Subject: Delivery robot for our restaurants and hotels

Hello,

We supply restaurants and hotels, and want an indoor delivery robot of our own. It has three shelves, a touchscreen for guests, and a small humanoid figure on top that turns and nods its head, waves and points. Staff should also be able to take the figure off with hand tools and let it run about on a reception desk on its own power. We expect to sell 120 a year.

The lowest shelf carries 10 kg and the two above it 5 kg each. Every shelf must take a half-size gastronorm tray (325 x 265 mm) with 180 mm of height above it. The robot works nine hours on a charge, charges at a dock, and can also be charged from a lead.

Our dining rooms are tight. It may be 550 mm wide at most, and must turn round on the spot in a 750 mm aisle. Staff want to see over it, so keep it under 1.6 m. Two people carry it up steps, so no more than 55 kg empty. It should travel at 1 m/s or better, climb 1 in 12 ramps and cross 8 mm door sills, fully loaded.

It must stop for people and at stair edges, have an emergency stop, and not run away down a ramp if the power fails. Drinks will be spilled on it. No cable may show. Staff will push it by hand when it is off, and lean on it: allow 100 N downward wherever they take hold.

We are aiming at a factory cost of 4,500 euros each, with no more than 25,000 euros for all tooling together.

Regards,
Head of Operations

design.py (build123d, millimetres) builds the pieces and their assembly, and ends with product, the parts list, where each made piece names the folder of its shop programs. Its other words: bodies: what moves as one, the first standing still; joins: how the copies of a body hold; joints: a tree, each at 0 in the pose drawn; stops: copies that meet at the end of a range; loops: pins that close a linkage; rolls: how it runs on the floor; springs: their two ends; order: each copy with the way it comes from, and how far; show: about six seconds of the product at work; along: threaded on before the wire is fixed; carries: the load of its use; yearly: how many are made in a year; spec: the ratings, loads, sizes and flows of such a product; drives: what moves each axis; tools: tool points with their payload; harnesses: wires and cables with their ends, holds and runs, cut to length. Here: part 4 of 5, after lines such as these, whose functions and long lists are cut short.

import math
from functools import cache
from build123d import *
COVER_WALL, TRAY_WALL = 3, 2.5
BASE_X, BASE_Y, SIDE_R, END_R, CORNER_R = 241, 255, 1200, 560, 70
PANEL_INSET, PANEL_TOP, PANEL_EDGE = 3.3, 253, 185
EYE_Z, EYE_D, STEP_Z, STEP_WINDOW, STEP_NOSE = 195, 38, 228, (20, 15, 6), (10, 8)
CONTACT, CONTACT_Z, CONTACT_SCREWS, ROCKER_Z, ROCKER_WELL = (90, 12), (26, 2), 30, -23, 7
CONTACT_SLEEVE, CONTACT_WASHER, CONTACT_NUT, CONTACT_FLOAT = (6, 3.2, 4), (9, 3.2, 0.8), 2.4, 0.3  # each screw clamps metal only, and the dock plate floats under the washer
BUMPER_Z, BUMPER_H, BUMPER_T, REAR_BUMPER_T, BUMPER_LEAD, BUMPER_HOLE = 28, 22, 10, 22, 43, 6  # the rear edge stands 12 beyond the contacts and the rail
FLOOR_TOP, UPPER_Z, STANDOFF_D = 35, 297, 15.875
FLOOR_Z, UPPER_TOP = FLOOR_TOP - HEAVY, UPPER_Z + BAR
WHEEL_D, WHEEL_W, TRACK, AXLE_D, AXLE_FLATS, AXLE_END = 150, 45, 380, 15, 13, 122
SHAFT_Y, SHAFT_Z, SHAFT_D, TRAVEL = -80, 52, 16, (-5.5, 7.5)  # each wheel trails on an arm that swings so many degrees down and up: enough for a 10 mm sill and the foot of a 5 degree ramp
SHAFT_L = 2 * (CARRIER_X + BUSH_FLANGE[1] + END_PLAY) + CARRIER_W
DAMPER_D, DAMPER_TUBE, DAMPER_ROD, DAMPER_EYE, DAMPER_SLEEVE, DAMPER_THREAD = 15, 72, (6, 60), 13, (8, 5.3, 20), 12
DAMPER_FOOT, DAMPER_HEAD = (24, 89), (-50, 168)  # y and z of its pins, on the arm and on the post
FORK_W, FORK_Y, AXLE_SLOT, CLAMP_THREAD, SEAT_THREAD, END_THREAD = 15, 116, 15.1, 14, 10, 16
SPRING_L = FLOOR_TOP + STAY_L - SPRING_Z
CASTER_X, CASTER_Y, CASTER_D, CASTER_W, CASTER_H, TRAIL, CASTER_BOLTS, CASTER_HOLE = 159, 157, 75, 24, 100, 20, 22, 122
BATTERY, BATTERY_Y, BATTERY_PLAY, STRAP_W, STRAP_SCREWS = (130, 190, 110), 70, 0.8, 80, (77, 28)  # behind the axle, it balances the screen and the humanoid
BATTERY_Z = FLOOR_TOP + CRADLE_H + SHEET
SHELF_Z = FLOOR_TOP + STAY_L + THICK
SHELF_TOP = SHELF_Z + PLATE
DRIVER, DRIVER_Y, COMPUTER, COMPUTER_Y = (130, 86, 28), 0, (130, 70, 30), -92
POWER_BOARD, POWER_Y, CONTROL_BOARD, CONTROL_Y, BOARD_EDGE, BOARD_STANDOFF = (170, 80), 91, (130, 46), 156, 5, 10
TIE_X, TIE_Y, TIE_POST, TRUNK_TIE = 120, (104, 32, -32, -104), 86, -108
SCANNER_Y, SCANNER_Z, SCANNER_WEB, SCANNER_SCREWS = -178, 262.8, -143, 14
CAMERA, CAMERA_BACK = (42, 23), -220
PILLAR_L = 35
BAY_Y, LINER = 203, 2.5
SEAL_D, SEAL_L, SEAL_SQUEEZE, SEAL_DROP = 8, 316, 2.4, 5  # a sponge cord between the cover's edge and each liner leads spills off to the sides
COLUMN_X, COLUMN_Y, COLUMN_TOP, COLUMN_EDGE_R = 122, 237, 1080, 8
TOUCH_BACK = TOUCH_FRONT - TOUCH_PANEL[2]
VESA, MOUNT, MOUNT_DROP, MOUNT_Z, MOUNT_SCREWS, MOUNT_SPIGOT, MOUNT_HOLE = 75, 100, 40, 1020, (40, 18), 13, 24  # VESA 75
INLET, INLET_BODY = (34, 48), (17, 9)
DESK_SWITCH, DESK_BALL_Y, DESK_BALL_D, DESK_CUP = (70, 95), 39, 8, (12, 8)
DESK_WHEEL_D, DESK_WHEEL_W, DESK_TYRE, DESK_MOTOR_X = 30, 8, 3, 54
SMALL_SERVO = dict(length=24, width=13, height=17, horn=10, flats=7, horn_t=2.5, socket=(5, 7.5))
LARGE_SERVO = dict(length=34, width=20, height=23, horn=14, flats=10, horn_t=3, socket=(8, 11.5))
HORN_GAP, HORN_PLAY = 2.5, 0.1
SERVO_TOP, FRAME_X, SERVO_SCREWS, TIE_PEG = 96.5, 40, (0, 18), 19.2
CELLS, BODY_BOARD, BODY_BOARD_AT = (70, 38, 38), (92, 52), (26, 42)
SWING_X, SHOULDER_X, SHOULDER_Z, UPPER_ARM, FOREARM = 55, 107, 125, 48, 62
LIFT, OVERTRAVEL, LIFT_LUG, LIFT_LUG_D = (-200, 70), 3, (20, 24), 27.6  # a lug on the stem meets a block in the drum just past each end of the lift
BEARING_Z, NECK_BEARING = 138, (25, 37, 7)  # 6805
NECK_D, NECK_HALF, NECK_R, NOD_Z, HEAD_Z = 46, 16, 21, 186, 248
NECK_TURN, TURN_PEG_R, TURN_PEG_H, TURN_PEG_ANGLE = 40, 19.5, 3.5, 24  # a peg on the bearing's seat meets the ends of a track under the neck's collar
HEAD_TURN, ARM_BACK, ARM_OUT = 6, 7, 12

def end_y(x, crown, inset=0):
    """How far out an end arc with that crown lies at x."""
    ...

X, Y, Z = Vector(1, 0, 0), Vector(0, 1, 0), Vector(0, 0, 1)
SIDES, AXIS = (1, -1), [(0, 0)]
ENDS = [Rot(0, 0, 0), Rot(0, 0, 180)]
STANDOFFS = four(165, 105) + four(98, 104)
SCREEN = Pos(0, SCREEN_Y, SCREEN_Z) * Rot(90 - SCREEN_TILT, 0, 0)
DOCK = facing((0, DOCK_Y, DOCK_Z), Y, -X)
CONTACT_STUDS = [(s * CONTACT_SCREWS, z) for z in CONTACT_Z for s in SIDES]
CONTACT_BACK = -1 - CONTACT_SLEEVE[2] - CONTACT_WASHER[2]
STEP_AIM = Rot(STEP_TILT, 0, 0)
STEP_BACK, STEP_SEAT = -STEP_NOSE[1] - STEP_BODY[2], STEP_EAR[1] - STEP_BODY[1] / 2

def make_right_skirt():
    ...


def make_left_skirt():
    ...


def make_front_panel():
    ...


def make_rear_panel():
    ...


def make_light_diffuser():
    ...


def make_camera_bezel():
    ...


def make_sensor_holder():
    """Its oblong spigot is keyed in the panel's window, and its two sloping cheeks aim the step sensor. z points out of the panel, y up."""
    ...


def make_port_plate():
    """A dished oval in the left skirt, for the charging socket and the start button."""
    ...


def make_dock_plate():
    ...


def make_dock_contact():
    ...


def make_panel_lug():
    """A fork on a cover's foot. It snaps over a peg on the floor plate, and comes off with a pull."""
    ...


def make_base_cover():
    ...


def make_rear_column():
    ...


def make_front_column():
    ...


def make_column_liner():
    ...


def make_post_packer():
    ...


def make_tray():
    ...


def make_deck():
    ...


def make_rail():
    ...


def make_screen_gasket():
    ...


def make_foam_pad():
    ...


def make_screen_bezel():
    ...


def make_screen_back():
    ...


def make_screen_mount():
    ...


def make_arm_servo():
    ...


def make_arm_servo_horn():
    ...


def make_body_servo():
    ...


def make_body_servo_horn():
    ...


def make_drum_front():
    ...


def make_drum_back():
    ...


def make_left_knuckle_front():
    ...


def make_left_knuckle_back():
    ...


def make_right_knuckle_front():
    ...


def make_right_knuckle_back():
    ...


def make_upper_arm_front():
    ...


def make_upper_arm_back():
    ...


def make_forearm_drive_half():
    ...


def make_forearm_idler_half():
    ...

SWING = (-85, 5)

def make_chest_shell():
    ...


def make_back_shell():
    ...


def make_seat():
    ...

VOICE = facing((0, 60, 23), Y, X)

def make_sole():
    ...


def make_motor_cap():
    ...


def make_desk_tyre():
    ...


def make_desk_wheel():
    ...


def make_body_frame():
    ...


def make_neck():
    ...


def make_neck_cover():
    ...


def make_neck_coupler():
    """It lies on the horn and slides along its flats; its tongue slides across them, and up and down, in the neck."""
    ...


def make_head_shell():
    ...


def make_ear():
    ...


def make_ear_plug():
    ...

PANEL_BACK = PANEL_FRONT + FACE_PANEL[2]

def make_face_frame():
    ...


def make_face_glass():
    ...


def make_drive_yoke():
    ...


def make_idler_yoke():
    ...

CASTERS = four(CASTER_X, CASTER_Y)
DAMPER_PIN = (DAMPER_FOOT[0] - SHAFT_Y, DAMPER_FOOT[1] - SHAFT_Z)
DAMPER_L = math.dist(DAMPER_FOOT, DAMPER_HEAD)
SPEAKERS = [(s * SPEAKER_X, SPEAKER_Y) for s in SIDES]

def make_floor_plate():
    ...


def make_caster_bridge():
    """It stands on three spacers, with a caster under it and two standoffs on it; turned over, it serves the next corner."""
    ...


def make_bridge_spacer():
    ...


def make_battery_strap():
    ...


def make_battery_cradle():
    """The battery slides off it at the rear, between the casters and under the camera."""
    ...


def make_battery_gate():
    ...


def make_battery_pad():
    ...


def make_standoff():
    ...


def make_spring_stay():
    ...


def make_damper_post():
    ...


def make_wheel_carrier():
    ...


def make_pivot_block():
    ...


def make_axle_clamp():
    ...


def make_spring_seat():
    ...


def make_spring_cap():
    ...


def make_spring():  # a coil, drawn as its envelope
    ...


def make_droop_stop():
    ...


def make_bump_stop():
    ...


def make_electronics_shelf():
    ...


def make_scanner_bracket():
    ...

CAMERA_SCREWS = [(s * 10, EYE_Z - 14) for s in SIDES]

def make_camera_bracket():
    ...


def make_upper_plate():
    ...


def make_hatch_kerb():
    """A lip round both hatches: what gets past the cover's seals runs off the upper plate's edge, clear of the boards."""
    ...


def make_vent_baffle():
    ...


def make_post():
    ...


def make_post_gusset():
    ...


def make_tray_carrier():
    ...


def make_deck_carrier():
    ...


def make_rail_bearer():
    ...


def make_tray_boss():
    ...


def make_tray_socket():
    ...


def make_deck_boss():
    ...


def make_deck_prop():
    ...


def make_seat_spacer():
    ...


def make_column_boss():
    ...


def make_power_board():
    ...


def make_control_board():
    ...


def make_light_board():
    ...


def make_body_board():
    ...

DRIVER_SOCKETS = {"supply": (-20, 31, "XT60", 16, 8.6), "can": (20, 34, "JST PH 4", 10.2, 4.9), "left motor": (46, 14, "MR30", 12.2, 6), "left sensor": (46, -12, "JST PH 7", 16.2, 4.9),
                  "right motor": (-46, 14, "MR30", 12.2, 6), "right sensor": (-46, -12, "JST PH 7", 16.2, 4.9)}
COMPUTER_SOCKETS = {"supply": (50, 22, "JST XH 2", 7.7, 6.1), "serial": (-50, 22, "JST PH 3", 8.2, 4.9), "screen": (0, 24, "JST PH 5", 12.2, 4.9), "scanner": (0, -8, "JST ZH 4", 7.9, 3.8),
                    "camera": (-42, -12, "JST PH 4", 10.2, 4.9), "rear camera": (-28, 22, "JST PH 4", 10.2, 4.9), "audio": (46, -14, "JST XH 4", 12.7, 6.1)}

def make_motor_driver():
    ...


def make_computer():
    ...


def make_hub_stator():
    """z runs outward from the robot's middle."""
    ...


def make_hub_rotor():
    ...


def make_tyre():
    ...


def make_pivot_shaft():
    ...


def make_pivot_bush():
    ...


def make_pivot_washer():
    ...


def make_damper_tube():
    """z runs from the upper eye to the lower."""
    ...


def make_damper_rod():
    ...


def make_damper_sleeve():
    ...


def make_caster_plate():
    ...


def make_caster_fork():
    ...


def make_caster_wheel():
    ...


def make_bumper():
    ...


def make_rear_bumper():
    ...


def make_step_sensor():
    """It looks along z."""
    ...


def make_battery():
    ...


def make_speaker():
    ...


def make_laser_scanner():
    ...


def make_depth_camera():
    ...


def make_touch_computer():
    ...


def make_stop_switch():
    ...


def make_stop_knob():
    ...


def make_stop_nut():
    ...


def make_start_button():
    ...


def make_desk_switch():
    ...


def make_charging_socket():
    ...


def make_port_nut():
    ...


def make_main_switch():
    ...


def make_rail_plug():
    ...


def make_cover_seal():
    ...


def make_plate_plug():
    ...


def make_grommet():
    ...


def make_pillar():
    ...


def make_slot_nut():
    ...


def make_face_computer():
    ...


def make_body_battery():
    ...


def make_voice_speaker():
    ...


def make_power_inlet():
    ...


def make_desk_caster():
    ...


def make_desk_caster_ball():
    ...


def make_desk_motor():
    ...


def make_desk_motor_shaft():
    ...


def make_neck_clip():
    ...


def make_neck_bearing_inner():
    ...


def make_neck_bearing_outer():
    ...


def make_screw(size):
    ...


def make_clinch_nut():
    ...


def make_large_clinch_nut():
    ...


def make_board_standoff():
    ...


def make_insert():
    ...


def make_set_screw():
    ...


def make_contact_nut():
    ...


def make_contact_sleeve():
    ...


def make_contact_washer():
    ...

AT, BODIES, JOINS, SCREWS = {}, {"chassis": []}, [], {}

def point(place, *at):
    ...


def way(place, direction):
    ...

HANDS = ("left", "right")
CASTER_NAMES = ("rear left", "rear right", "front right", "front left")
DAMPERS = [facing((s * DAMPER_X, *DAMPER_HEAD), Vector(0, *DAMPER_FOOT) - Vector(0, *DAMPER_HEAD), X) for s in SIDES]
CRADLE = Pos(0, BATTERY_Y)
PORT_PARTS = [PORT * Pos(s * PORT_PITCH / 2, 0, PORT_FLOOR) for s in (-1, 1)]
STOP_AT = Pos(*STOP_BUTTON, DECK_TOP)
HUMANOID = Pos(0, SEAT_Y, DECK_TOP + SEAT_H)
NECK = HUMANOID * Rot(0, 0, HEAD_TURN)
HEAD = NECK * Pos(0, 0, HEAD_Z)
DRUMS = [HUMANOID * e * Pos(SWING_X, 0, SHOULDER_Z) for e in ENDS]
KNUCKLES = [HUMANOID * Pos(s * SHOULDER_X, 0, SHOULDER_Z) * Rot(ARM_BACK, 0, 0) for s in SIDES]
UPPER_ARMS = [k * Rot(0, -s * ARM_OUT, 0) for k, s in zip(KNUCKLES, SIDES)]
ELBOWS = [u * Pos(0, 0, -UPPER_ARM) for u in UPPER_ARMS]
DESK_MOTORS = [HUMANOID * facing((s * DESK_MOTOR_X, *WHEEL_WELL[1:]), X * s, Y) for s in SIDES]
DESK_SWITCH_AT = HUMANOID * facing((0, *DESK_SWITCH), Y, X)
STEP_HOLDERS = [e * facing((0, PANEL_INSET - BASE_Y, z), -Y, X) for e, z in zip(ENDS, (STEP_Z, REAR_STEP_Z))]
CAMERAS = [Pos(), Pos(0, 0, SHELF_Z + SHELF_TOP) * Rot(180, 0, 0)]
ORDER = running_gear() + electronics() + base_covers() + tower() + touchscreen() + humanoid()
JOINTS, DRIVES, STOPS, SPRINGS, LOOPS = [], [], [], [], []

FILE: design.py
LIFT_STOPS = [LIFT[0] - OVERTRAVEL - ARM_BACK, LIFT[1] + OVERTRAVEL - ARM_BACK]
TURN_STOPS = [-NECK_TURN - OVERTRAVEL - HEAD_TURN, NECK_TURN + OVERTRAVEL - HEAD_TURN]


def hinge(name, on, moves, place, axis, limits=None, **more):
    JOINTS.append({"name": name, "type": "hinge", "on": on, "moves": moves, "at": point(place, 0, 0, 0), "axis": way(place, axis), **({"range": limits} if limits else {}), **more})


def drive(fixed, moving, number, rated, peak, speed):
    DRIVES.append({"joint": JOINTS[-1]["name"], "by": [f"{fixed}-{number}", f"{moving}-{number}"], "rated": rated, "peak": peak, "speed": speed, "brake": False})


def damper_stroke(angle):
    pin = point(Pos(0, SHAFT_Y, SHAFT_Z) * Rot(angle, 0, 0), 0, *DAMPER_PIN)
    return round(math.dist(pin[1:], DAMPER_HEAD) - DAMPER_L, 2)


def body_servo_drive(number):
    drive("Body servo", "Body servo horn", number, 0.6, 1.0, 120)


def arm_servo_drive(number):
    drive("Arm servo", "Arm servo horn", number, 0.3, 0.45, 180)


for k, (hand, s) in enumerate(zip(HANDS, SIDES)):
    carrier = f"{hand} carrier"
    hinge(f"{hand} suspension", "chassis", carrier, AT["Wheel carrier"][k], X, list(TRAVEL))
    STOPS.extend({"joint": f"{hand} suspension", "at": at, "between": [f"Wheel carrier-{k + 1}", f"{stop}-{k + 1}"]} for at, stop in zip(TRAVEL, ("Droop stop", "Bump stop")))
    SPRINGS.append({"copy": f"Spring-{k + 1}", "from": [carrier, point(AT["Spring"][k], 0, 0, 0)], "to": ["chassis", point(AT["Spring"][k], 0, 0, SPRING_L)]})
    hinge(f"{hand} damper eye", "chassis", f"{hand} damper", DAMPERS[k], X)
    JOINTS.append({"name": f"{hand} damper stroke", "type": "slide", "on": f"{hand} damper", "moves": f"{hand} damper rod", "at": point(DAMPERS[k], 0, 0, DAMPER_TUBE), "axis": way(DAMPERS[k], Z),
                   "range": [damper_stroke(angle) for angle in TRAVEL[::-1]]})
    LOOPS.append({"between": [f"{hand} damper rod", carrier], "at": point(DAMPERS[k], 0, 0, DAMPER_L), "axis": [1, 0, 0]})
    hinge(f"{hand} wheel", carrier, f"{hand} wheel", Pos(s * TRACK / 2, 0, WHEEL_D / 2), X)
    drive("Hub stator", "Hub rotor", k + 1, 5.5, 13, 764)  # 1.0 m/s
    hinge(f"{hand} swing", "chassis", f"{hand} drum", DRUMS[k], Z * s, list(SWING), after={f"{hand} spread": 90 - ARM_OUT})  # the whole swing needs the arm held out
    body_servo_drive(k + 1)
    hinge(f"{hand} lift", f"{hand} drum", f"{hand} shoulder", KNUCKLES[k], X, LIFT_STOPS, after={f"{hand} spread": 15})  # the fist passes outside the ear
    STOPS.extend({"joint": f"{hand} lift", "at": at, "between": [f"{hand.capitalize()} knuckle front-1", f"Drum {shell}-{k + 1}"]} for at, shell in zip(LIFT_STOPS, ("back", "front")[::s]))
    arm_servo_drive(3 * k + 1)
    hinge(f"{hand} spread", f"{hand} shoulder", f"{hand} upper arm", KNUCKLES[k], Y * -s, [-3, 100])
    arm_servo_drive(3 * k + 2)
    hinge(f"{hand} elbow", f"{hand} upper arm", f"{hand} forearm", ELBOWS[k], X, [-80, 0])
    arm_servo_drive(3 * k + 3)
    hinge(f"{hand} desk wheel", "chassis", f"{hand} desk wheel", DESK_MOTORS[k], Z * s)
    drive("Desk motor", "Desk motor shaft", k + 1, 0.06, 0.2, 600)
for name, (x, y) in zip(CASTER_NAMES, CASTERS):
    hinge(f"{name} swivel", "chassis", f"{name} fork", Pos(x, y, CASTER_H - 12), Z)
    hinge(f"{name} roll", f"{name} fork", f"{name} caster wheel", Pos(x, y + TRAIL, CASTER_D / 2), X)
JOINTS.append({"name": "desk ball", "type": "ball", "on": "chassis", "moves": "desk ball", "at": point(HUMANOID, 0, DESK_BALL_Y, 0), "axis": [0, 0, 1], "slack": True})
hinge("neck turn", "chassis", "neck", HUMANOID * Pos(0, 0, BEARING_Z), Z, TURN_STOPS)
STOPS.extend({"joint": "neck turn", "at": at, "between": ["Neck-1", "Body frame-1"]} for at in TURN_STOPS)
body_servo_drive(3)
hinge("neck nod", "neck", "head", NECK * Pos(0, 0, NOD_Z), X, [-20, 20])
body_servo_drive(4)


# Wiring
# Rails   25.9 V pack, fuse 15 A: precharge and contactor, then the wheel driver (8 A, 20 A for a second); charged at 4 A from dock or socket through diodes, fuse 7.5 A
#         25.9 V logic, fuse 4 A and main switch: computer 0.6 A, stop loop, and the three converters
#         12 V 2 A: touchscreen 0.8 A, lights 0.2 A.   15 V 2 A: the humanoid's seat, 1.7 A.   5 V 2 A: control board and step sensors
#         In the humanoid: 2 A charger and 7.4 V pack, fuse 3.5 A, switched by the stop line: ten servos in three groups, each fused at 1.1 A, and two wheel motors.   5 V 2 A: face
# Loads   hub motors, their Hall sensors and encoders: wheel driver (Left motor, Right motor), which the control board runs (Driver link)
#         stop switch: one contact drops the contactor after 4 s; the other brakes the wheels at once and cuts the humanoid's drives, without software (Tower)
#         brake resistor, 1 ohm: the open contactor lays it across the driver's supply, which the turning motors then feed (Drive supply)
#         main switch: takes away the seat's feed and the stop line, so that the humanoid is off too
#         scanner, both cameras and speakers: computer.   Lights, start button, bumpers and step sensors: control board (Left loom, Right loom, Dock loom)
#         servos, each with its own driver and encoder: the body board's bus, chained along each arm.   Desk wheels: body board
#         The face computer talks to the base over Wi-Fi.
# What a cover carries is wired on the bench, and ends in a plug.

HARNESSES = []
POWER, CONTROL, BODY = "Power board-1", "Control board-1", "Body board-1"


def harness(name, after, ends, runs, wires=(), holds=None, cables=()):
    HARNESSES.append({"name": name, "after": after, "ends": ends, "holds": holds or {}, "runs": runs, "wires": list(wires), "cables": list(cables)})


def header(board, ref, **more):
    return {"board": board, "ref": ref, **more}


def wire_end(on, by, at, out, row=X, place=Pos(), **more):
    return {"on": on, "by": by, "at": point(place, *at), "out": way(place, out), "row": way(place, row), **more}


# Plug pairs in the line: plug, where they meet, the way the loom leaves, the loom and the lead that it takes
INLINES = {"pack": ("XT60", (-100, 185, 150), -X, "Battery lead", "Pack tail"), "front": ("JST SM 2", (-70, -205, 218), -X, "Right loom", "Front bumper lead"),
           "step": ("JST SM 3", (-70, -205, 231), -X, "Right loom", "Step sensor lead"), "rear step": ("JST SM 3", (-72, 212, 240), -X, "Dock loom", "Rear step lead"),
           "rear": ("Mini-Fit 2x3", (-72, 212, 224), -X, "Dock loom", "Rear panel lead"), "skirt": ("Micro-Fit 2x2", (185, -50, 222), Y, "Left loom", "Skirt lead")}


def inline(name, loom, **more):
    plug, at, out, *pair = INLINES[name]
    return {"by": plug, "at": list(at), "out": list(out if loom else -out), "row": list(Z.cross(out)), "mates": f"{pair[loom]}.{name}", **more}


def driver_socket(name, **more):
    x, y, plug = DRIVER_SOCKETS[name][:3]
    return wire_end("Motor driver-1", plug, (x, DRIVER_Y + y, SHELF_TOP + DRIVER[2]), Z, **more)


def computer_socket(name, **more):
    x, y, plug = COMPUTER_SOCKETS[name][:3]
    return wire_end("Computer-1", plug, (x, COMPUTER_Y + y, SHELF_TOP + COMPUTER[2]), Z, **more)


def step_lead(k):
    return wire_end(f"Step sensor-{k + 1}", "lead", (0, 0, STEP_BACK), -Z, place=STEP_HOLDERS[k] * STEP_AIM)


def tie(on, at, along, place=Pos()):
    return {"tie": on, "at": point(place, *at), "along": way(place, along)}


def taped(on, at, along, place=Pos()):
    return {"by": "tape", "on": on, "at": point(place, *at), "along": way(place, along)}


def led(place, *points, side=1):
    return [point(place, side * x, y, z) for x, y, z in points]


def wires(a, b, size, amps, cores, first=(1, 1)):
    """Wires from pin to pin in a row; cores: net and colour of each."""
    return [[core.split()[0], f"{a}.{first[0] + k}", f"{b}.{first[1] + k}", f"{size} {core.split()[1]}", amps] for k, core in enumerate(cores.split(", "))]


def data_cable(kind, d, a, b, cores, first=(1, 1)):
    return {"kind": kind, "d": d, "from": a, "to": b, "cores": [[core.split()[0], str(first[0] + k), str(first[1] + k), core.split()[1], 0.1] for k, core in enumerate(cores.split(", "))]}


def shelf_ties(s, z):
    return {name: tie("Electronics shelf-1", (s * TIE_X, y, SHELF_TOP + z), -Y) for name, y in zip(("first", "second", "third", "fourth"), TIE_Y)}


harness("Battery lead", "@shelf", {"pack": inline("pack", loom=True), "board": header(POWER, "J1", keyed="pins for the pack, sockets for the drive")},
        [["pack", 250, [-142, 175, 155], [-122, 145, 178], [-118, 140, 200], [-108, 132, 262], [-80, 118, 272], "board"]], wires("pack", "board", "AWG14 silicone", 11, "GND black, BAT red"))
harness("Pack tail", "Battery-1", {"cells": wire_end("Battery-1", "lead", (-40, BATTERY[1] / 2, BATTERY_Z + 77), Y, place=CRADLE, pitch=5), "pack": inline("pack", loom=False)},
        [["cells", 67, [-48, 188, 150], "pack"]], wires("cells", "pack", "AWG14 silicone", 11, "GND black, BAT red"))
harness("Drive supply", "@shelf", {"board": header(POWER, "J2", keyed="pins for the pack, sockets for the drive"), "driver": driver_socket("supply")},
        [["board", 120, [-62, 61, 272], [-28, 37, 274], "driver"]], wires("board", "driver", "AWG14 silicone", 8, "GND black, DRIVE red"))
harness("Control supply", "@shelf", {"power": header(POWER, "J8"), "control": header(CONTROL, "J1")},
        [["power", 105, [72, 112, 248], [59, 147, 248], "control"]],
        wires("power", "control", "AWG26", 0.3, "+5V red, GND black, +12V yellow, STOP_SENSE white, VOLTS blue, ARM orange, DRIVE_SENSE violet, DOCK_SENSE grey, SOCKET_SENSE brown"))
harness("Driver link", "@shelf", {"control": header(CONTROL, "J2"), "driver": driver_socket("can")},
        [{"via": ["control", 186, [-48, 148, 244], [-25, 100, 250], [12, 45, 256], "driver"], "cover": "twisted"}], wires("control", "driver", "AWG26", 0.05, "CANH yellow, CANL green, BRAKE white, GND black"))
harness("Scanner lead", "@shelf", {"scanner": wire_end("Laser scanner-1", "JST ZH 4", (0, SCANNER_Y, SCANNER_Z), -Z), "computer": computer_socket("scanner")},
        [["scanner", 115, [0, -172, 243], [0, -145, 237], [0, -122, 249], [0, -106, 252], "computer"]], wires("scanner", "computer", "AWG28", 0.2, "SCAN white, SPIN yellow, GND black, +5V_SCAN red"))
harness("Camera lead", "@shelf", {"camera": wire_end("Depth camera-1", "lead", (-10, CAMERA_BACK, EYE_Z + 14), Y), "computer": computer_socket("camera")},
        [["camera", 110, [-12, -180, 216], [-14, -144, 232], "top", 100, [-15, -90, 240], [-24, -82, 258], [-37, -96, 262], "computer"]],
        holds={"top": taped("Computer-1", (-14, -116, SHELF_TOP + COMPUTER[2] + 1.5), Y)},  # it keeps the lead off the rim of the bracket's window
        cables=[data_cable("4x0.08 USB cable", 2.8, "camera", "computer", "VUSB red, DM white, DP green, GND black")])
harness("Rear camera lead", "@shelf", {"camera": wire_end("Depth camera-2", "lead", (-10, CAMERA_BACK, EYE_Z + 14), Y, place=CAMERAS[1]), "computer": computer_socket("rear camera", keyed="two USB ports: either serves")},
        [["camera", 85, [-28, 200, 194], [-50, 184, 196], "under", 190, [-96, 160, 186], [-110, 142, 200], [-104, 128, 216], [-92, 124, 210], [-88, 100, 206], "top", 200, [-84, -50, 214], [-44, -60, 256], "computer"]],
        holds={"under": taped("Electronics shelf-1", (-72, 178, SHELF_Z - 1.5), -X), "top": taped("Electronics shelf-1", (-92, 44, SHELF_TOP + 1.5), -Y)},
        cables=[data_cable("4x0.08 USB cable", 2.8, "camera", "computer", "VUSB red, DM white, DP green, GND black")])
harness("Speaker leads", "@shelf",
        {"computer": computer_socket("audio"), **{hand: wire_end(f"Speaker-{k + 1}", "solder", (x, y + 20, FLOOR_TOP + 23), Y, pitch=4) for k, (hand, (x, y)) in enumerate(zip(HANDS, SPEAKERS))}},
        [["computer", 195, [65, -114, 258], [108, -134, 235], [114, -134, 200], "post"], ["post", 125, [80, -116, 118], [48, -122, 72], "left"], ["post", 195, [78, -112, 118], [10, -112, 80], [-34, -122, 62], "right"]],
        wires("computer", "left", "AWG24", 1, "LEFT_P red, LEFT_N black") + wires("computer", "right", "AWG24", 1, "RIGHT_P white, RIGHT_N grey", (3, 1)),
        {"post": tie("Standoff-8", (STANDOFFS[7][0], STANDOFFS[7][1] - 10, 145), -Z)})
for k, (hand, s) in enumerate(zip(HANDS, SIDES)):
    harness(f"{hand.capitalize()} motor", "@shelf",
            {"motor": wire_end(f"Hub stator-{k + 1}", "lead", (s * AXLE_END, 0, WHEEL_D / 2), X * -s, Y, pitch=0.6), "phases": driver_socket(f"{hand} motor", keyed="by length"), "sensors": driver_socket(f"{hand} sensor", keyed="by length")},
            [{"via": ["motor", 190, *led(Pos(), (98, 5, 88), (88, 22, 128), (108, 6, 180), side=s), "port"], "cover": "braid"},
             ["port", 115, *led(Pos(), (92, 5, 260), (58, 13, 270), side=s), "phases"], ["port", 92, *led(Pos(), (90, -5, 250), (56, -11, 257), side=s), "sensors"]],
            wires("motor", "phases", "AWG18 silicone", 5, "U yellow, V green, W blue")
            + wires("motor", "sensors", "AWG28 silicone", 0.05, "+5V_HALL red, GND black, HALL_U yellow, HALL_V green, HALL_W blue, COUNT_A white, COUNT_B grey", (4, 1)),
            {"port": tie(f"Pillar-{k + 1}", (s * (TIE_POST + 8), 0, SHELF_TOP + 26), Z)})
harness("Left loom", "@shelf",
        {"power": header(POWER, "J6"), "charge": header(POWER, "J5", keyed="by length"), "dimmer": header(CONTROL, "J4"), "start": header(CONTROL, "J6"), "computer": computer_socket("supply"),
         "light": header("Light board-1", "J1"), "skirt": inline("skirt", loom=True)},
        [["charge", 115, [78, 130, 256], [112, 138, 228], "first"], ["dimmer", 150, [62, 174, 238], [112, 155, 214], "first"], ["start", 125, [60, 140, 236], [108, 142, 216], "first"],
         *[{"via": [a, length, b], "cover": "spiral"} for a, length, b in (("first", 74, "second"), ("second", 66, "third"))], ["third", 74, "fourth"],
         ["power", 110, [84, 72, 242], [112, 70, 222], "second"], ["third", 135, [112, -64, 222], [68, -70, 258], "computer"], ["third", 150, [134, -60, 214], [156, -30, 218], [174, -8, 222], "skirt"],
         ["fourth", 150, [108, -140, 222], [132, -176, 222], "light"]],
        wires("power", "computer", "AWG22", 0.6, "LOGIC red, GND black") + wires("charge", "skirt", "AWG18 silicone", 4, "GND black, SOCKET red")
        + wires("dimmer", "light", "AWG26", 0.1, "+12V yellow, LIGHT>GND blue") + wires("start", "skirt", "AWG24", 0.01, "BUTTON white, GND black", (1, 3)), shelf_ties(1, 3.5))
harness("Skirt lead", "Port nut-2",
        {"socket": wire_end("Charging socket-1", "solder", (0, 0, -20), -Z, place=PORT_PARTS[0], pitch=6), "button": wire_end("Start button-1", "lead", (0, 0, -20), -Z, place=PORT_PARTS[1]), "skirt": inline("skirt", loom=False)},
        [["socket", 110, [182, -126, 204], "skirt"], ["button", 75, [192, -102, 202], "skirt"]],
        wires("socket", "skirt", "AWG18 silicone", 4, "GND black, SOCKET red") + wires("button", "skirt", "AWG24", 0.01, "BUTTON white, GND black", (1, 3)))
harness("Right loom", "@shelf",
        {"serial": header(CONTROL, "J3"), "dimmer": header(CONTROL, "J5", keyed="one circuit: either socket serves"), "sensors": header(CONTROL, "J7"), "computer": computer_socket("serial"),
         "light": header("Light board-2", "J1"), "front": inline("front", loom=True), "step": inline("step", loom=True)},
        [["serial", 115, [-58, 138, 234], [-94, 128, 218], "first"], ["dimmer", 180, [-62, 174, 238], [-125, 166, 214], [-138, 135, 208], "first"],
         {"via": ["sensors", 205, [-48, 178, 243], [-127, 170, 216], [-141, 135, 210], "first"], "cover": "braid"}, ["first", 74, "second", 66, "third", 74, "fourth"],
         ["third", 140, [-112, -64, 222], [-68, -70, 258], "computer"], ["fourth", 150, [-108, -140, 222], [-132, -176, 222], "light"],
         ["fourth", 135, [-116, -150, 211], [-112, -196, 217], "front"], ["fourth", 140, [-118, -150, 215], [-112, -196, 229], "step"]],
        wires("serial", "computer", "AWG26", 0.01, "TX>RX white, RX>TX green, GND black") + wires("dimmer", "light", "AWG26", 0.1, "+12V yellow, LIGHT>GND blue")
        + wires("sensors", "front", "AWG26", 0.01, "BUMP_FRONT brown, GND black") + wires("sensors", "step", "AWG26", 0.06, "+5V red, STEP white, GND black", (3, 1)), shelf_ties(-1, 2.2))
BUMPER_EXIT, PANEL_INSIDE = (0, PANEL_INSET + 5 - BASE_Y, BUMPER_LEAD), PANEL_INSET + COVER_WALL
harness("Front bumper lead", "Bumper-1", {"bumper": wire_end("Bumper-1", "lead", BUMPER_EXIT, Y), "front": inline("front", loom=False, fitted_in_place=True)},
        [["bumper", 150, [-6, -234, 56], [-34, -242, 130], "panel", 88, [-38, -236, 203], [-42, -210, 217], "front"]], wires("bumper", "front", "AWG26", 0.01, "BUMP_FRONT brown, GND black"),
        {"panel": taped("Front panel-1", (-38, -end_y(38, BASE_Y, PANEL_INSIDE + 1.3), 170), Z)})
harness("Step sensor lead", "Bumper-1", {"sensor": step_lead(0), "step": inline("step", loom=False, fitted_in_place=True)},
        [["sensor", 78, [-10, -212, 236], "step"]], wires("sensor", "step", "AWG26", 0.06, "+5V red, STEP white, GND black"))
harness("Dock loom", "@shelf", {"charge": header(POWER, "J4", keyed="by length"), "logic": header(POWER, "J3"), "sense": header(CONTROL, "J8"), "rear": inline("rear", loom=True), "rear step": inline("rear step", loom=True)},
        [["rear", 140, [-106, 200, 228], [-92, 168, 244], [-64, 134, 252], "charge"], ["rear", 210, [-110, 198, 226], [-70, 160, 254], [-14, 122, 256], "logic"], ["rear", 155, [-106, 198, 224], [-60, 190, 238], [-20, 178, 242], "sense"],
         ["rear step", 160, [-106, 201, 241], [-60, 192, 245], [-20, 179, 246], "sense"]],
        wires("charge", "rear", "AWG18 silicone", 4, "GND black, DOCK red") + wires("logic", "rear", "AWG20 silicone", 2.5, "SWITCH brown, LOGIC orange", (1, 3))
        + wires("sense", "rear", "AWG24", 0.01, "BUMP_REAR white, GND black", (1, 5)) + wires("sense", "rear step", "AWG26", 0.06, "+5V red, STEP_REAR green, GND black", (3, 1)))
harness("Rear step lead", "Main switch-1", {"sensor": step_lead(1), "rear step": inline("rear step", loom=False, fitted_in_place=True)},
        [["sensor", 140, [-16, 216, 74], [-48, 226, 88], [-62, 242, 115], "panel", 135, [-58, 240, 185], [-30, 228, 222], [-38, 213, 239], "rear step"]],
        wires("sensor", "rear step", "AWG26", 0.06, "+5V red, STEP_REAR green, GND black"), {"panel": taped("Rear panel-1", (-62, end_y(62, BASE_Y, PANEL_INSIDE + 1.5), 150), Z)})
harness("Rear panel lead", "Main switch-1",
        {"switch": wire_end("Main switch-1", "spade 4.8", (0, ROCKER_Z, -ROCKER_WELL - 17.1), -Z, place=DOCK, pitch=7), "bumper": wire_end("Rear bumper-1", "lead", BUMPER_EXIT, Y, place=ENDS[1]),
         "rear": inline("rear", loom=False, fitted_in_place=True),
         **{name: wire_end(f"Countersunk screw M3x16-{n}", "ring M3", (*CONTACT_STUDS[n - 1], CONTACT_BACK - CONTACT_NUT), -X, -Z, DOCK) for name, n in (("plus", 1), ("minus", 3))}},
        [["plus", 80, [-2, 244, 155], [-22, 238, 168], "panel"], ["minus", 105, [0, 242, 133], [-24, 236, 162], "panel"], ["switch", 125, [-6, 206, 112], [-32, 228, 160], "panel"],
         ["bumper", 185, [-14, 232, 47], [-34, 234, 80], [-40, 232, 130], "panel"], ["panel", 70, [-38, 226, 222], "rear"]],
        [["GND", "rear.1", "minus.1", "AWG18 silicone black", 4], ["DOCK", "rear.2", "plus.1", "AWG18 silicone red", 4], *wires("rear", "switch", "AWG20 silicone", 2.5, "SWITCH brown, LOGIC orange", (3, 1)),
         *wires("rear", "bumper", "AWG24", 0.01, "BUMP_REAR white, GND black", (5, 1))],
        {"panel": taped("Rear panel-1", (-36, end_y(36, BASE_Y, PANEL_INSIDE + 3.2), 192), Z)})
harness("Tower", "@front column liner",
        {"power": header(POWER, "J7"), "computer": computer_socket("screen"), "screen": wire_end("Touch computer-1", "JST PH 6", (0, -MOUNT_DROP, TOUCH_BACK - 7), -Z, place=SCREEN),
         "stop": wire_end("Stop switch-1", "JST PH 4", (0, -9, -16), -Y, place=STOP_AT), "seat": wire_end("Power inlet-1", "JST XH 4", (*INLET, -1), -Z, place=HUMANOID)},
        [{"via": ["power", 120, [52, 54, 262], [36, 28, 288], "bridge"], "cover": "braid"}, {"via": ["bridge", 126, [24, -42, 290], [3, -82, 311], "plate"], "cover": "braid"},
         ["computer", 120, [0, -60, 282], [0, -82, 309], "plate"],
         {"via": ["plate", 187, [0, -147, 315], [0, -185, 313], [0, -214, 331], "foot"], "cover": "braid"}, {"via": ["foot", 262, "middle", 262, "top"], "cover": "braid"},
         ["top", 190, [20, -216, 965], [-18, -214, 990], [0, -216, 1014], [0, -238, 1021], "screen"],
         {"via": ["top", 275, [-22, -210, 970], [-22, -211, 1030], [0, -217, 1075], [0, -204, 1098], "deck"], "cover": "braid"},
         {"via": ["deck", 355, [0, -60, 1083], [-20, 20, 1084], [-100, 40, 1084], [-70, 85, 1090], "stop"], "cover": "braid"},
         {"via": ["deck", 315, [4, -60, 1083], [5, 20, 1083], [25, 62, 1083], [48, 42, 1084], [36, 14, 1092], "seat"], "cover": "braid"}],
        wires("power", "screen", "AWG24", 0.8, "+12V yellow, GND black") + wires("power", "seat", "AWG22", 1.7, "+15V_SEAT red, GND black", (3, 1))
        + wires("power", "seat", "AWG26", 0.01, "GND>DESK grey, STOP white", (5, 3)) + wires("power", "stop", "AWG24", 0.1, "LOOP orange, COIL brown, LOOP orange, STOP white", (7, 1)),
        {"bridge": taped("Upper plate-1", (28, 0, UPPER_Z - 3.6), -Y), "plate": tie("Upper plate-1", (0, TRUNK_TIE, UPPER_TOP + 4.2), -Y),
         "deck": {**taped("Deck carrier-1", (0, -140, COLUMN_TOP + 2.4), Y), "after": "@deck carrier"},
         **{name: taped("Column liner-1", (0, -BAY_Y - LINER - 4.2, z), Z) for name, z in (("foot", 400), ("middle", 660), ("top", 920))}},
        [data_cable("2x2x0.14 twisted pair data cable", 3.4, "computer", "screen", "TD_P orange, TD_N white, RD_P green, RD_N grey", (1, 3))])


def servo_socket(copy, side):
    """The socket of a servo on the side that faces that way."""
    kind, number = copy.rsplit("-", 1)
    servo, place = (SMALL_SERVO if kind == "Arm servo" else LARGE_SERVO), AT[kind][int(number) - 1]
    s = math.copysign(1, Vector(way(place, Y)).dot(side))
    return wire_end(copy, "JST SH 3", (servo["socket"][0], s * servo["width"] / 2, -servo["socket"][1]), Y * s, place=place, keyed="one bus: either socket serves")


def bus_header(ref):
    return header(BODY, ref, keyed="one bus: any socket serves")


def bus(name, after, a, b, run, holds=None):
    rail = "V_" + name.split()[0].upper()
    harness(name, after, {"a": a, "b": b}, [["a", *run, "b"]], wires("a", "b", "AWG30 silicone", 0.6, f"{rail} red, GND black") + wires("a", "b", "AWG30 silicone", 0.01, "BUS white", (3, 3)), holds)


harness("Inlet lead", "Body board-1", {"inlet": wire_end("Power inlet-1", "lead", (*INLET, 9), Z, place=HUMANOID), "board": header(BODY, "J1")},
        [["inlet", 70, *led(HUMANOID, (38, 50, 26), (42, 58, 32), (34, 58, 24)), "board"]],
        wires("inlet", "board", "AWG24 silicone", 1.7, "+15V_SEAT red, GND black") + wires("inlet", "board", "AWG28 silicone", 0.01, "DESK grey, STOP white", (3, 3)))
harness("Pack lead", "Body board-1", {"pack": wire_end("Body battery-1", "lead", (-24, CELLS[1] / 2, 12.5), Y, place=HUMANOID), "board": header(BODY, "J2")},
        [["pack", 70, *led(HUMANOID, (-25, 40, 9), (-29, 58, 11), (-30, 57, 22)), "board"]],
        wires("pack", "board", "AWG22 silicone", 2.8, "PACK red, GND black") + wires("pack", "board", "AWG22 silicone", 0.01, "NTC white", (3, 3)))
harness("Desk switch lead", "Port nut-3", {"switch": wire_end("Desk switch-1", "lead", (0, 0, -20), -Z, place=DESK_SWITCH_AT), "board": header(BODY, "J13")},
        [["switch", 110, *led(HUMANOID, (-8, 42, 95), (-34, 52, 92), (-46, 56, 66)), "board"]], wires("switch", "board", "AWG24 silicone", 0.01, "ON red, DESK grey"))
harness("Voice lead", "Voice speaker-1", {"speaker": wire_end("Voice speaker-1", "lead", (0, -10, -6.5), -Y, place=HUMANOID * VOICE), "board": header(BODY, "J12")},
        [["speaker", 60, *led(HUMANOID, (-4, 53, 46), (-24, 52, 53)), "board"]], wires("speaker", "board", "AWG28", 0.4, "VOICE_P red, VOICE_N black"))
harness("Left desk motor", "Body board-1", {"motor": wire_end("Desk motor-1", "solder", (0, 0, -24), -Z, place=DESK_MOTORS[0], pitch=7), "board": header(BODY, "J3", keyed="by colour")},
        [["motor", 65, *led(HUMANOID, (22, -30, 17), (34, -28, 30), (45, -18, 34)), "frame", 65, *led(HUMANOID, (51, 24, 42), (48, 43, 50)), "board"]],
        wires("motor", "board", "AWG28", 0.3, "A1 red, A2 black"), {"frame": taped("Body frame-1", (FRAME_X + 4, 0, 35), Y, HUMANOID)})

harness("Right desk motor", "Body board-1", {"motor": wire_end("Desk motor-2", "solder", (0, 0, -24), -Z, place=DESK_MOTORS[1], pitch=7), "board": header(BODY, "J4", keyed="by colour")},
        [["motor", 65, *led(HUMANOID, (-22, -30, 17), (-34, -28, 30), (-45, -18, 34)), "frame", 145, *led(HUMANOID, (-52, 26, 38), (-42, 48, 43), (22, 47, 44)), "board"]],
        wires("motor", "board", "AWG28", 0.3, "B1 blue, B2 white"), {"frame": taped("Body frame-1", (-FRAME_X - 4, 0, 35), Y, HUMANOID)})
bus("Neck turn lead", "Body board-1", bus_header("J7"), servo_socket("Body servo-3", Y), [55, *led(HUMANOID, (13, 42, 70), (10, 32, 84))])
bus("Neck nod lead", "Body servo-4", bus_header("J8"), servo_socket("Body servo-4", Y),
    [150, *led(HUMANOID, (-12, 42, 72), (-5, 24, 110), (-2, 4, 127), (0, 3, 146)), *led(NECK, (2, 13, 158), (3, 17.5, 172))])
harness("Face lead", "Neck-1", {"board": header(BODY, "J11"), "face": wire_end("Face computer-1", "JST ZH 6", (0, PANEL_BACK + 9, 0), Y, place=HEAD)},
        [["board", 162, *led(HUMANOID, (0, 45, 72), (2, 24, 108), (2, 0, 123), (2, -3, 146)), *led(NECK, (2, -14, 160)), "neck", 135,
          *led(NECK, (1, -11, 198), (0, -1, 205), (8, 8, 226), (18, 6, 248), (6, -12, 248)), "face"]],
        wires("board", "face", "AWG28 silicone", 0.8, "+5V red, GND black") + wires("board", "face", "AWG30 silicone", 0.3, "TX>RX white, RX>TX green, VOICE_P blue, VOICE_N grey", (3, 3)),
        {"neck": tie("Neck-1", (2, 6.4 - NECK_R, NOD_Z - 8), Z, NECK)})
for k, (hand, s, swing_ref, arm_ref) in enumerate(zip(("Left", "Right"), SIDES, ("J5", "J10"), ("J6", "J9"))):
    lift, spread, elbow = (f"Arm servo-{3 * k + n}" for n in (1, 2, 3))
    drum = HUMANOID * Pos(s * SWING_X, 0, SHOULDER_Z)
    bus(f"{hand} swing lead", "Body board-1", bus_header(swing_ref), servo_socket(f"Body servo-{k + 1}", Y), [55, *led(HUMANOID, (34, 42, 70), (44, 32, 84), side=s)])
    bus(f"{hand} lift lead", lift, bus_header(arm_ref), servo_socket(lift, Y),
        [95, *led(HUMANOID, (22, 42, 72), (24, 22, 100), (23, 3, 116), side=s), "frame", 88, *led(drum, (-26, 0, 22), (-6, 0, 22), (0, 0, 15), (0, 9, 9.5), (0, 16, 1), side=s)],
        {"frame": tie("Body frame-1", (s * (TIE_PEG + 2.8), 0, BEARING_Z - 10), Z, HUMANOID)})
    bus(f"{hand} spread lead", spread, servo_socket(lift, -Y), servo_socket(spread, X * -s), [60, *led(drum, (2, -15, -5), (8, -11, -4.5), (13, -8, -3.8), (22, -1, -3), (32, 1, 1), side=s)])
    bus(f"{hand} elbow lead", spread, servo_socket(spread, X * s), servo_socket(elbow, Y),
        [85, *led(KNUCKLES[k], (15, 0, 4), (12, 8, 2), (4, 9, 0), (0, 14, 0), side=s), *led(UPPER_ARMS[k], (0, 18, -6), (1, 16, -20), (2.5, 16, -38))])


def made(material, finish, *names):
    return {name: {"folder": name.lower().replace(" ", "_"), "material": material, "finish": finish} for name in names}


def bought(what, finish, grams, *threads, **more):
    return {"bought": what, "finish": finish, "grams": grams, **({"threads": list(threads)} if threads else {}), **more}


def thread(d, pitch, z0, z1, x=0, y=0, male=False):
    return {"male": male, "d": d, "pitch": pitch, "from": [x, y, z0], "to": [x, y, z1]}


def horn_thread(servo):
    return thread(2, 0.4, HORN_GAP + servo["horn_t"], HORN_GAP + servo["horn_t"] - 6)


WHITE, WHITE_PAINT, DARK, BLACK_PAINT = "#f1f1ec plastic", "#f1f1ec paint", "#26282d plastic", "#1b1c20 paint"
HUB_MOTOR = "brushless hub motor 150 x 45, 24 V 100 W, 5.5 N m, with tyre, Hall sensors and 4096-count encoder"
CASTER = "plate swivel castor 75 x 24, 100 high, 50 kg, with rubber tread"
DAMPER = "hydraulic damper 15 x 122, stroke 30, 1 N s/mm both ways, 300 N at most, with bushed eyes"
DESK_CASTER = "miniature ball castor 12 x 8, with an acetal ball of 8"
ARM_SERVO = "serial bus servo 24 x 13 x 17, 7.4 V, 0.45 N m, with slip clutch and magnetic encoder"
BODY_SERVO = "serial bus servo 34 x 20 x 23, 7.4 V, 1 N m, with slip clutch and magnetic encoder"
DESK_MOTOR = "micro gear motor 12 x 10, 6 V 1 W, 150:1"
STOP = "emergency stop switch 22 mm, short body, two NC contacts 30 V 2 A, twist to release"

PIECES = {
    **made("ABS", WHITE, "Left skirt", "Right skirt", "Front column", "Rear column", "Column liner", "Column boss", "Panel lug", "Head shell"),
    **made("ABS", "#12295e plastic", "Front panel", "Rear panel"),
    **made("ABS", DARK, "Base cover", "Tray", "Deck", "Tray boss", "Tray socket", "Deck boss", "Deck prop", "Seat spacer"),
    **made("PA12", WHITE_PAINT, "Port plate", "Chest shell", "Back shell", "Neck", "Neck cover", "Ear", "Drum front", "Drum back", "Left knuckle front", "Left knuckle back",
           "Right knuckle front", "Right knuckle back", "Upper arm front", "Upper arm back", "Forearm drive half", "Forearm idler half"),
    **made("PA12", BLACK_PAINT, "Camera bezel", "Sensor holder", "Dock plate", "Screen bezel", "Screen back", "Screen mount", "Seat", "Face frame"),
    **made("PA12", "dark grey plastic", "Sole", "Body frame", "Motor cap", "Desk wheel", "Neck coupler", "Drive yoke", "Idler yoke"),
    **made("resin", "#a8e0ff plastic", "Light diffuser"),
    **made("acrylic", "#3a4552 plastic", "Face glass"),
    **made("mild steel S235", BLACK_PAINT, "Floor plate"),
    **made("mild steel S235", "zinc steel", "Caster bridge", "Axle clamp", "Spring seat", "Spring cap", "Post gusset", "Post packer"),
    **made("aluminium 5052-H32", "aluminium", "Battery strap", "Battery cradle", "Battery gate", "Electronics shelf", "Camera bracket"),
    **made("aluminium 5052-H32", BLACK_PAINT, "Scanner bracket", "Upper plate", "Vent baffle", "Tray carrier", "Deck carrier", "Rail bearer"),
    **made("aluminium 6061-T6", "aluminium", "Wheel carrier", "Pivot block", "Standoff", "Spring stay", "Damper post", "Bridge spacer"),
    **made("aluminium 6063-T6", "aluminium", "Post"),
    **made("aluminium 6061-T4", BLACK_PAINT, "Rail"),
    **made("spring steel", "blackened steel", "Spring"),
    **made("rubber", "black rubber", "Droop stop", "Bump stop"),
    **made("foam", "black rubber", "Battery pad", "Hatch kerb", "Screen gasket", "Foam pad"),
    **made("brass C260", "nickel", "Dock contact"),
    **made("FR4", "green plastic", "Power board", "Control board", "Light board", "Body board"),
    "Hub stator": bought(HUB_MOTOR, "steel", 1100),
    "Hub rotor": bought(HUB_MOTOR, "aluminium", 950),
    "Tyre": bought(HUB_MOTOR, "black rubber", 280),
    "Pivot shaft": bought(f"precision shaft 16 g6 x {SHAFT_L:g}, hardened and ground, ends tapped M6", "steel", 495, thread(6, 1, 0, END_THREAD), thread(6, 1, SHAFT_L, SHAFT_L - END_THREAD), material="hardened shaft steel"),
    "Pivot bush": bought("flanged plain bush 16 x 18 x 12, steel-backed PTFE", "steel", 6),
    "Pivot washer": bought("extra large washer ISO 7094, 6.6 x 22 x 2", "zinc steel", 5),
    "Set screw": {"bought": "ISO4026 M5x6"},
    "Caster plate": bought(CASTER, "zinc steel", 110),
    "Caster fork": bought(CASTER, "zinc steel", 130),
    "Caster wheel": bought(CASTER, "dark grey plastic", 90),
    "Damper tube": bought(DAMPER, "blackened steel", 55),
    "Damper rod": bought(DAMPER, "chrome", 20),
    "Damper sleeve": bought("plain steel spacer 8 x 5.3 x 20", "zinc steel", 4.4),
    "Bumper": bought("pressure-sensitive safety edge 22 x 10 x 480, self-adhesive, with 8k2 end resistor and lead", "black rubber", 70, material="rubber EPDM"),
    "Rear bumper": bought("pressure-sensitive safety edge 22 x 22 x 480, self-adhesive, with 8k2 end resistor and lead", "black rubber", 120, material="rubber EPDM"),
    "Step sensor": bought("time-of-flight step sensor, 8 x 8 zones over 45 x 45 degrees, 4 m, 5 V 0.3 W, open collector, with lead", "chrome", 6),
    "Cover seal": bought(f"closed-cell EPDM sponge cord {SEAL_D} x {SEAL_L}", "black rubber", 6, material="foam"),
    "Plate plug": bought("soft blanking plug for a hole of 8", "black rubber", 0.4, material="silicone"),
    "Battery": bought("lithium-ion pack 7S 25.9 V 20 Ah with protection board, thermistor and XT60 lead", "#2a62b8 plastic", 4400),
    "Motor driver": bought("two-channel hub servo driver 24 V, 2 x 15 A peak, CAN and brake input", "dark grey paint", 400),
    "Computer": bought("fanless navigation computer 9-36 V 15 W with inertial unit, Wi-Fi and 2 x 10 W amplifier", "aluminium", 380),
    "Speaker": bought("speaker 66 mm, 8 ohm 10 W", "blackened steel", 140),
    "Laser scanner": bought("laser scanner 360 degrees, 12 m, 5 V 1 W", "black plastic", 45, *[thread(3, 0.5, 0, 6, s * SCANNER_SCREWS) for s in SIDES]),
    "Depth camera": bought("depth camera 42 x 42 with USB lead, 5 V 2 W", "#30343c paint", 60, *[thread(3, 0.5, 0, 6, x, z - EYE_Z) for x, z in CAMERA_SCREWS]),
    "Touch computer": bought("open-frame 10.1 inch touch computer with camera and status lamp, 12 V 9 W", "#86b9e8 plastic", 480),
    "Stop switch": bought(STOP, "#26282d plastic", 22, thread(22, 1, 0, -9, male=True)),
    "Stop knob": bought(STOP, "#c8201a plastic", 7),
    "Stop nut": bought("panel nut M22 x 1", "black plastic", 2, thread(22, 1, 0, 3)),
    "Start button": bought("push button 16 mm with leads, 36 V 2 A", "chrome", 14, thread(16, 1, 0, -9, male=True)),
    "Desk switch": bought("latching push button 16 mm with leads, 36 V 2 A", "chrome", 14, thread(16, 1, 0, -9, male=True)),
    "Charging socket": bought("two-pin charging socket GX16, 10 A", "blackened steel", 12, thread(16, 1, 0, -9, male=True)),
    "Port nut": bought("panel nut M16 x 1", "nickel", 3, thread(16, 1, 0, 3)),
    "Main switch": {"bought": "SWITCH rocker"},
    "Rail plug": bought("soft ribbed tube plug 19, for a bore of 9.5", "black rubber", 2, material="TPE"),  # drawn without its ribs
    "Ear plug": bought("soft screw-hole plug 7 x 3", "#f1f1ec plastic", 0.1, material="silicone"),
    "Grommet": bought("rubber grommet, bore 26, for a hole of 32 in 3 mm sheet", "black rubber", 3, material="rubber"),
    "Desk tyre": {"bought": f"ORING {DESK_WHEEL_D - 2 * DESK_TYRE}x{DESK_TYRE}"},
    "Pillar": bought(f"hexagon spacer M4 x {PILLAR_L}, male-female", "brass", 15, thread(4, 0.7, 0, -6, male=True), thread(4, 0.7, PILLAR_L, PILLAR_L - 10)),
    "Slot nut": bought("slot nut M5 with spring ball, for 6 mm slots", "zinc steel", 4, thread(5, 0.8, -0.6, -5.2)),
    "Clinch nut": {"bought": "CLINCH M4"},
    "Large clinch nut": {"bought": "CLINCH M5"},
    "Board standoff": {"bought": f"STANDOFF M3x{BOARD_STANDOFF}"},
    "Insert": {"bought": "INSERT M4x8"},
    "Contact nut": {"bought": "ISO4032 M3"},
    "Contact sleeve": bought("plain brass spacer 6 x 3.2 x 4, nickel plated", "nickel", 0.7, material="brass"),
    "Contact washer": bought("large brass washer ISO 7093, 3.2 x 9 x 0.8, nickel plated", "nickel", 0.4, material="brass"),
    "Arm servo": bought(ARM_SERVO, "dark grey plastic", 14),
    "Arm servo horn": bought(ARM_SERVO, "aluminium", 1, horn_thread(SMALL_SERVO)),
    "Body servo": bought(BODY_SERVO, "dark grey plastic", 26, *[thread(2, 0.4, -LARGE_SERVO["height"], 5 - LARGE_SERVO["height"], x) for x in SERVO_SCREWS]),
    "Body servo horn": bought(BODY_SERVO, "aluminium", 2, horn_thread(LARGE_SERVO)),
    "Neck bearing inner": {"bought": "BEARING 6805"},
    "Neck bearing outer": {"bought": "BEARING 6805"},
    "Neck clip": bought("crescent retaining ring for a 25 shaft, 23 x 28.5 x 1.2", "blackened steel", 1.3, material="spring steel", flexible=True),
    "Desk motor": bought(DESK_MOTOR, "steel", 9),
    "Desk motor shaft": bought(DESK_MOTOR, "steel", 1),
    "Desk caster": bought(DESK_CASTER, "steel", 4),
    "Desk caster ball": bought(DESK_CASTER, "white plastic", 0.4),
    "Face computer": bought("7 inch touch computer with 5 MP camera, microphone array, 1 W amplifier and Wi-Fi, 5 V 4 W", "#4c5c74 plastic", 260),
    "Body battery": bought("lithium-ion pack 2S2P 7.4 V 5 Ah with protection board, thermistor and lead", "#2a62b8 plastic", 200),
    "Voice speaker": bought("speaker 36 mm with leads, 8 ohm 2 W", "blackened steel", 14),
    "Power inlet": bought("panel socket JST XH 4 with leads, 3 A", "white plastic", 3),
    **{piece: {"bought": size} for piece, size in SCREWS.items()},  # the machine screws have a nylon locking patch
    "Button screw M4x12": {"bought": "ISO7380 M4x12", "finish": "zinc steel"},
}

if __name__ == "__main__":
    floor_plate = make_floor_plate()
    cap_screw_m5x6 = make_screw("ISO4762 M5x6")
    spring_stay = make_spring_stay()
    damper_post = make_damper_post()
    button_screw_m6x20 = make_screw("ISO7380 M6x20")
    droop_stop = make_droop_stop()
    pivot_shaft = make_pivot_shaft()
    pivot_block = make_pivot_block()
    set_screw = make_set_screw()
    wheel_carrier = make_wheel_carrier()
    pivot_bush = make_pivot_bush()
    spring_seat = make_spring_seat()
    button_screw_m4x16 = make_screw("ISO7380 M4x16")
    pivot_washer = make_pivot_washer()
    button_screw_m6x16 = make_screw("ISO7380 M6x16")
    bump_stop = make_bump_stop()
    damper_tube = make_damper_tube()
    damper_rod = make_damper_rod()
    damper_sleeve = make_damper_sleeve()
    button_screw_m5x30 = make_screw("ISO7380 M5x30")
    spring_cap = make_spring_cap()
    button_screw_m4x12 = make_screw("ISO7380 M4x12")
    spring = make_spring()
    hub_stator = make_hub_stator()
    hub_rotor = make_hub_rotor()
    tyre = make_tyre()
    axle_clamp = make_axle_clamp()
    cap_screw_m6x20 = make_screw("ISO4762 M6x20")
    speaker = make_speaker()
    button_screw_m3x6 = make_screw("ISO7380 M3x6")
    battery_cradle = make_battery_cradle()
    clinch_nut = make_clinch_nut()
    battery_gate = make_battery_gate()
    battery_pad = make_battery_pad()
    button_screw_m4x8 = make_screw("ISO7380 M4x8")
    battery_strap = make_battery_strap()
    caster_bridge = make_caster_bridge()
    standoff = make_standoff()
    caster_plate = make_caster_plate()
    caster_fork = make_caster_fork()
    caster_wheel = make_caster_wheel()
    button_screw_m5x8 = make_screw("ISO7380 M5x8")
    bridge_spacer = make_bridge_spacer()
    cap_screw_m6x80 = make_screw("ISO4762 M6x80")
    electronics_shelf = make_electronics_shelf()
    board_standoff = make_board_standoff()
    grommet = make_grommet()
    motor_driver = make_motor_driver()
    computer = make_computer()
    pillar = make_pillar()
    scanner_bracket = make_scanner_bracket()
    laser_scanner = make_laser_scanner()
    camera_bracket = make_camera_bracket()
    depth_camera = make_depth_camera()
    power_board = make_power_board()
    control_board = make_control_board()
    battery = make_battery()
    front_panel = make_front_panel()
    panel_lug = make_panel_lug()
    camera_bezel = make_camera_bezel()
    bumper = make_bumper()
    rear_bumper = make_rear_bumper()
    sensor_holder = make_sensor_holder()
    step_sensor = make_step_sensor()
    light_diffuser = make_light_diffuser()
    light_board = make_light_board()
    tapping_screw_2_9x9_5 = make_screw("TAPPING 2.9x9.5")
    rear_panel = make_rear_panel()
    dock_plate = make_dock_plate()
    dock_contact = make_dock_contact()
    contact_sleeve = make_contact_sleeve()
    contact_washer = make_contact_washer()
    countersunk_screw_m3x16 = make_screw("ISO10642 M3x16")
    contact_nut = make_contact_nut()
    main_switch = make_main_switch()
    left_skirt = make_left_skirt()
    port_plate = make_port_plate()
    charging_socket = make_charging_socket()
    start_button = make_start_button()
    port_nut = make_port_nut()
    right_skirt = make_right_skirt()
    upper_plate = make_upper_plate()
    vent_baffle = make_vent_baffle()
    hatch_kerb = make_hatch_kerb()
    plate_plug = make_plate_plug()
    post = make_post()
    button_screw_m5x20 = make_screw("ISO7380 M5x20")
    slot_nut = make_slot_nut()
    column_liner = make_column_liner()
    post_packer = make_post_packer()
    post_gusset = make_post_gusset()
    button_screw_m5x10 = make_screw("ISO7380 M5x10")
    front_column = make_front_column()
    column_boss = make_column_boss()
    tapping_screw_4_2x13 = make_screw("TAPPING 4.2x13")
    rear_column = make_rear_column()
    tray_carrier = make_tray_carrier()
    tray_boss = make_tray_boss()
    tray = make_tray()
    deck_carrier = make_deck_carrier()
    large_clinch_nut = make_large_clinch_nut()
    rail_bearer = make_rail_bearer()
    button_screw_m5x16 = make_screw("ISO7380 M5x16")
    tapping_screw_4_2x16 = make_screw("TAPPING 4.2x16")
    rail = make_rail()
    rail_plug = make_rail_plug()
    base_cover = make_base_cover()
    cover_seal = make_cover_seal()
    cap_screw_m4x10 = make_screw("ISO4762 M4x10")
    tray_socket = make_tray_socket()
    deck = make_deck()
    stop_switch = make_stop_switch()
    stop_knob = make_stop_knob()
    stop_nut = make_stop_nut()
    deck_boss = make_deck_boss()
    seat_spacer = make_seat_spacer()
    deck_prop = make_deck_prop()
    screen_mount = make_screen_mount()
    insert = make_insert()
    screen_back = make_screen_back()
    button_screw_m4x10 = make_screw("ISO7380 M4x10")
    touch_computer = make_touch_computer()
    screen_bezel = make_screen_bezel()
    screen_gasket = make_screen_gasket()
    foam_pad = make_foam_pad()
    body_frame = make_body_frame()
    body_servo = make_body_servo()
    body_servo_horn = make_body_servo_horn()
    pan_screw_m2x6 = make_screw("ISO7045 M2x6")
    neck_bearing_outer = make_neck_bearing_outer()
    neck_bearing_inner = make_neck_bearing_inner()
    sole = make_sole()
    desk_motor = make_desk_motor()
    desk_motor_shaft = make_desk_motor_shaft()
    desk_wheel = make_desk_wheel()
    desk_tyre = make_desk_tyre()
    motor_cap = make_motor_cap()
    tapping_screw_2_2x9_5 = make_screw("TAPPING 2.2x9.5")
    desk_caster = make_desk_caster()
    desk_caster_ball = make_desk_caster_ball()
    power_inlet = make_power_inlet()
    body_battery = make_body_battery()
    body_board = make_body_board()
    voice_speaker = make_voice_speaker()
    neck_piece = make_neck()
    neck_coupler = make_neck_coupler()
    neck_clip = make_neck_clip()
    neck_cover = make_neck_cover()
    left_knuckle_front = make_left_knuckle_front()
    arm_servo = make_arm_servo()
    arm_servo_horn = make_arm_servo_horn()
    left_knuckle_back = make_left_knuckle_back()
    drum_front = make_drum_front()
    drum_back = make_drum_back()
    upper_arm_front = make_upper_arm_front()
    upper_arm_back = make_upper_arm_back()
    forearm_drive_half = make_forearm_drive_half()
    forearm_idler_half = make_forearm_idler_half()
    right_knuckle_front = make_right_knuckle_front()
    right_knuckle_back = make_right_knuckle_back()
    back_shell = make_back_shell()
    desk_switch = make_desk_switch()
    chest_shell = make_chest_shell()
    drive_yoke = make_drive_yoke()
    idler_yoke = make_idler_yoke()
    face_frame = make_face_frame()
    face_glass = make_face_glass()
    face_computer = make_face_computer()
    head_shell = make_head_shell()
    ear = make_ear()
    tapping_screw_2_9x13 = make_screw("TAPPING 2.9x13")
    ear_plug = make_ear_plug()
    seat = make_seat()
    cap_screw_m4x50 = make_screw("ISO4762 M4x50")
    assembly = Compound(children=[
        *[place * floor_plate for place in AT["Floor plate"]],  # Floor plate
        *[place * cap_screw_m5x6 for place in AT["Cap screw M5x6"]],  # Cap screw M5x6
        *[place * spring_stay for place in AT["Spring stay"]],  # Spring stay
        *[place * damper_post for place in AT["Damper post"]],  # Damper post
        *[place * button_screw_m6x20 for place in AT["Button screw M6x20"]],  # Button screw M6x20
        *[place * droop_stop for place in AT["Droop stop"]],  # Droop stop
        *[place * pivot_shaft for place in AT["Pivot shaft"]],  # Pivot shaft
        *[place * pivot_block for place in AT["Pivot block"]],  # Pivot block
        *[place * set_screw for place in AT["Set screw"]],  # Set screw
        *[place * wheel_carrier for place in AT["Wheel carrier"]],  # Wheel carrier
        *[place * pivot_bush for place in AT["Pivot bush"]],  # Pivot bush
        *[place * spring_seat for place in AT["Spring seat"]],  # Spring seat
        *[place * button_screw_m4x16 for place in AT["Button screw M4x16"]],  # Button screw M4x16
        *[place * pivot_washer for place in AT["Pivot washer"]],  # Pivot washer
        *[place * button_screw_m6x16 for place in AT["Button screw M6x16"]],  # Button screw M6x16
        *[place * bump_stop for place in AT["Bump stop"]],  # Bump stop
        *[place * damper_tube for place in AT["Damper tube"]],  # Damper tube
        *[place * damper_rod for place in AT["Damper rod"]],  # Damper rod
        *[place * damper_sleeve for place in AT["Damper sleeve"]],  # Damper sleeve
        *[place * button_screw_m5x30 for place in AT["Button screw M5x30"]],  # Button screw M5x30
        *[place * spring_cap for place in AT["Spring cap"]],  # Spring cap
        *[place * button_screw_m4x12 for place in AT["Button screw M4x12"]],  # Button screw M4x12
        *[place * spring for place in AT["Spring"]],  # Spring
        *[place * hub_stator for place in AT["Hub stator"]],  # Hub stator
        *[place * hub_rotor for place in AT["Hub rotor"]],  # Hub rotor
        *[place * tyre for place in AT["Tyre"]],  # Tyre
        *[place * axle_clamp for place in AT["Axle clamp"]],  # Axle clamp
        *[place * cap_screw_m6x20 for place in AT["Cap screw M6x20"]],  # Cap screw M6x20
        *[place * speaker for place in AT["Speaker"]],  # Speaker
        *[place * button_screw_m3x6 for place in AT["Button screw M3x6"]],  # Button screw M3x6
        *[place * battery_cradle for place in AT["Battery cradle"]],  # Battery cradle
        *[place * clinch_nut for place in AT["Clinch nut"]],  # Clinch nut
        *[place * battery_gate for place in AT["Battery gate"]],  # Battery gate
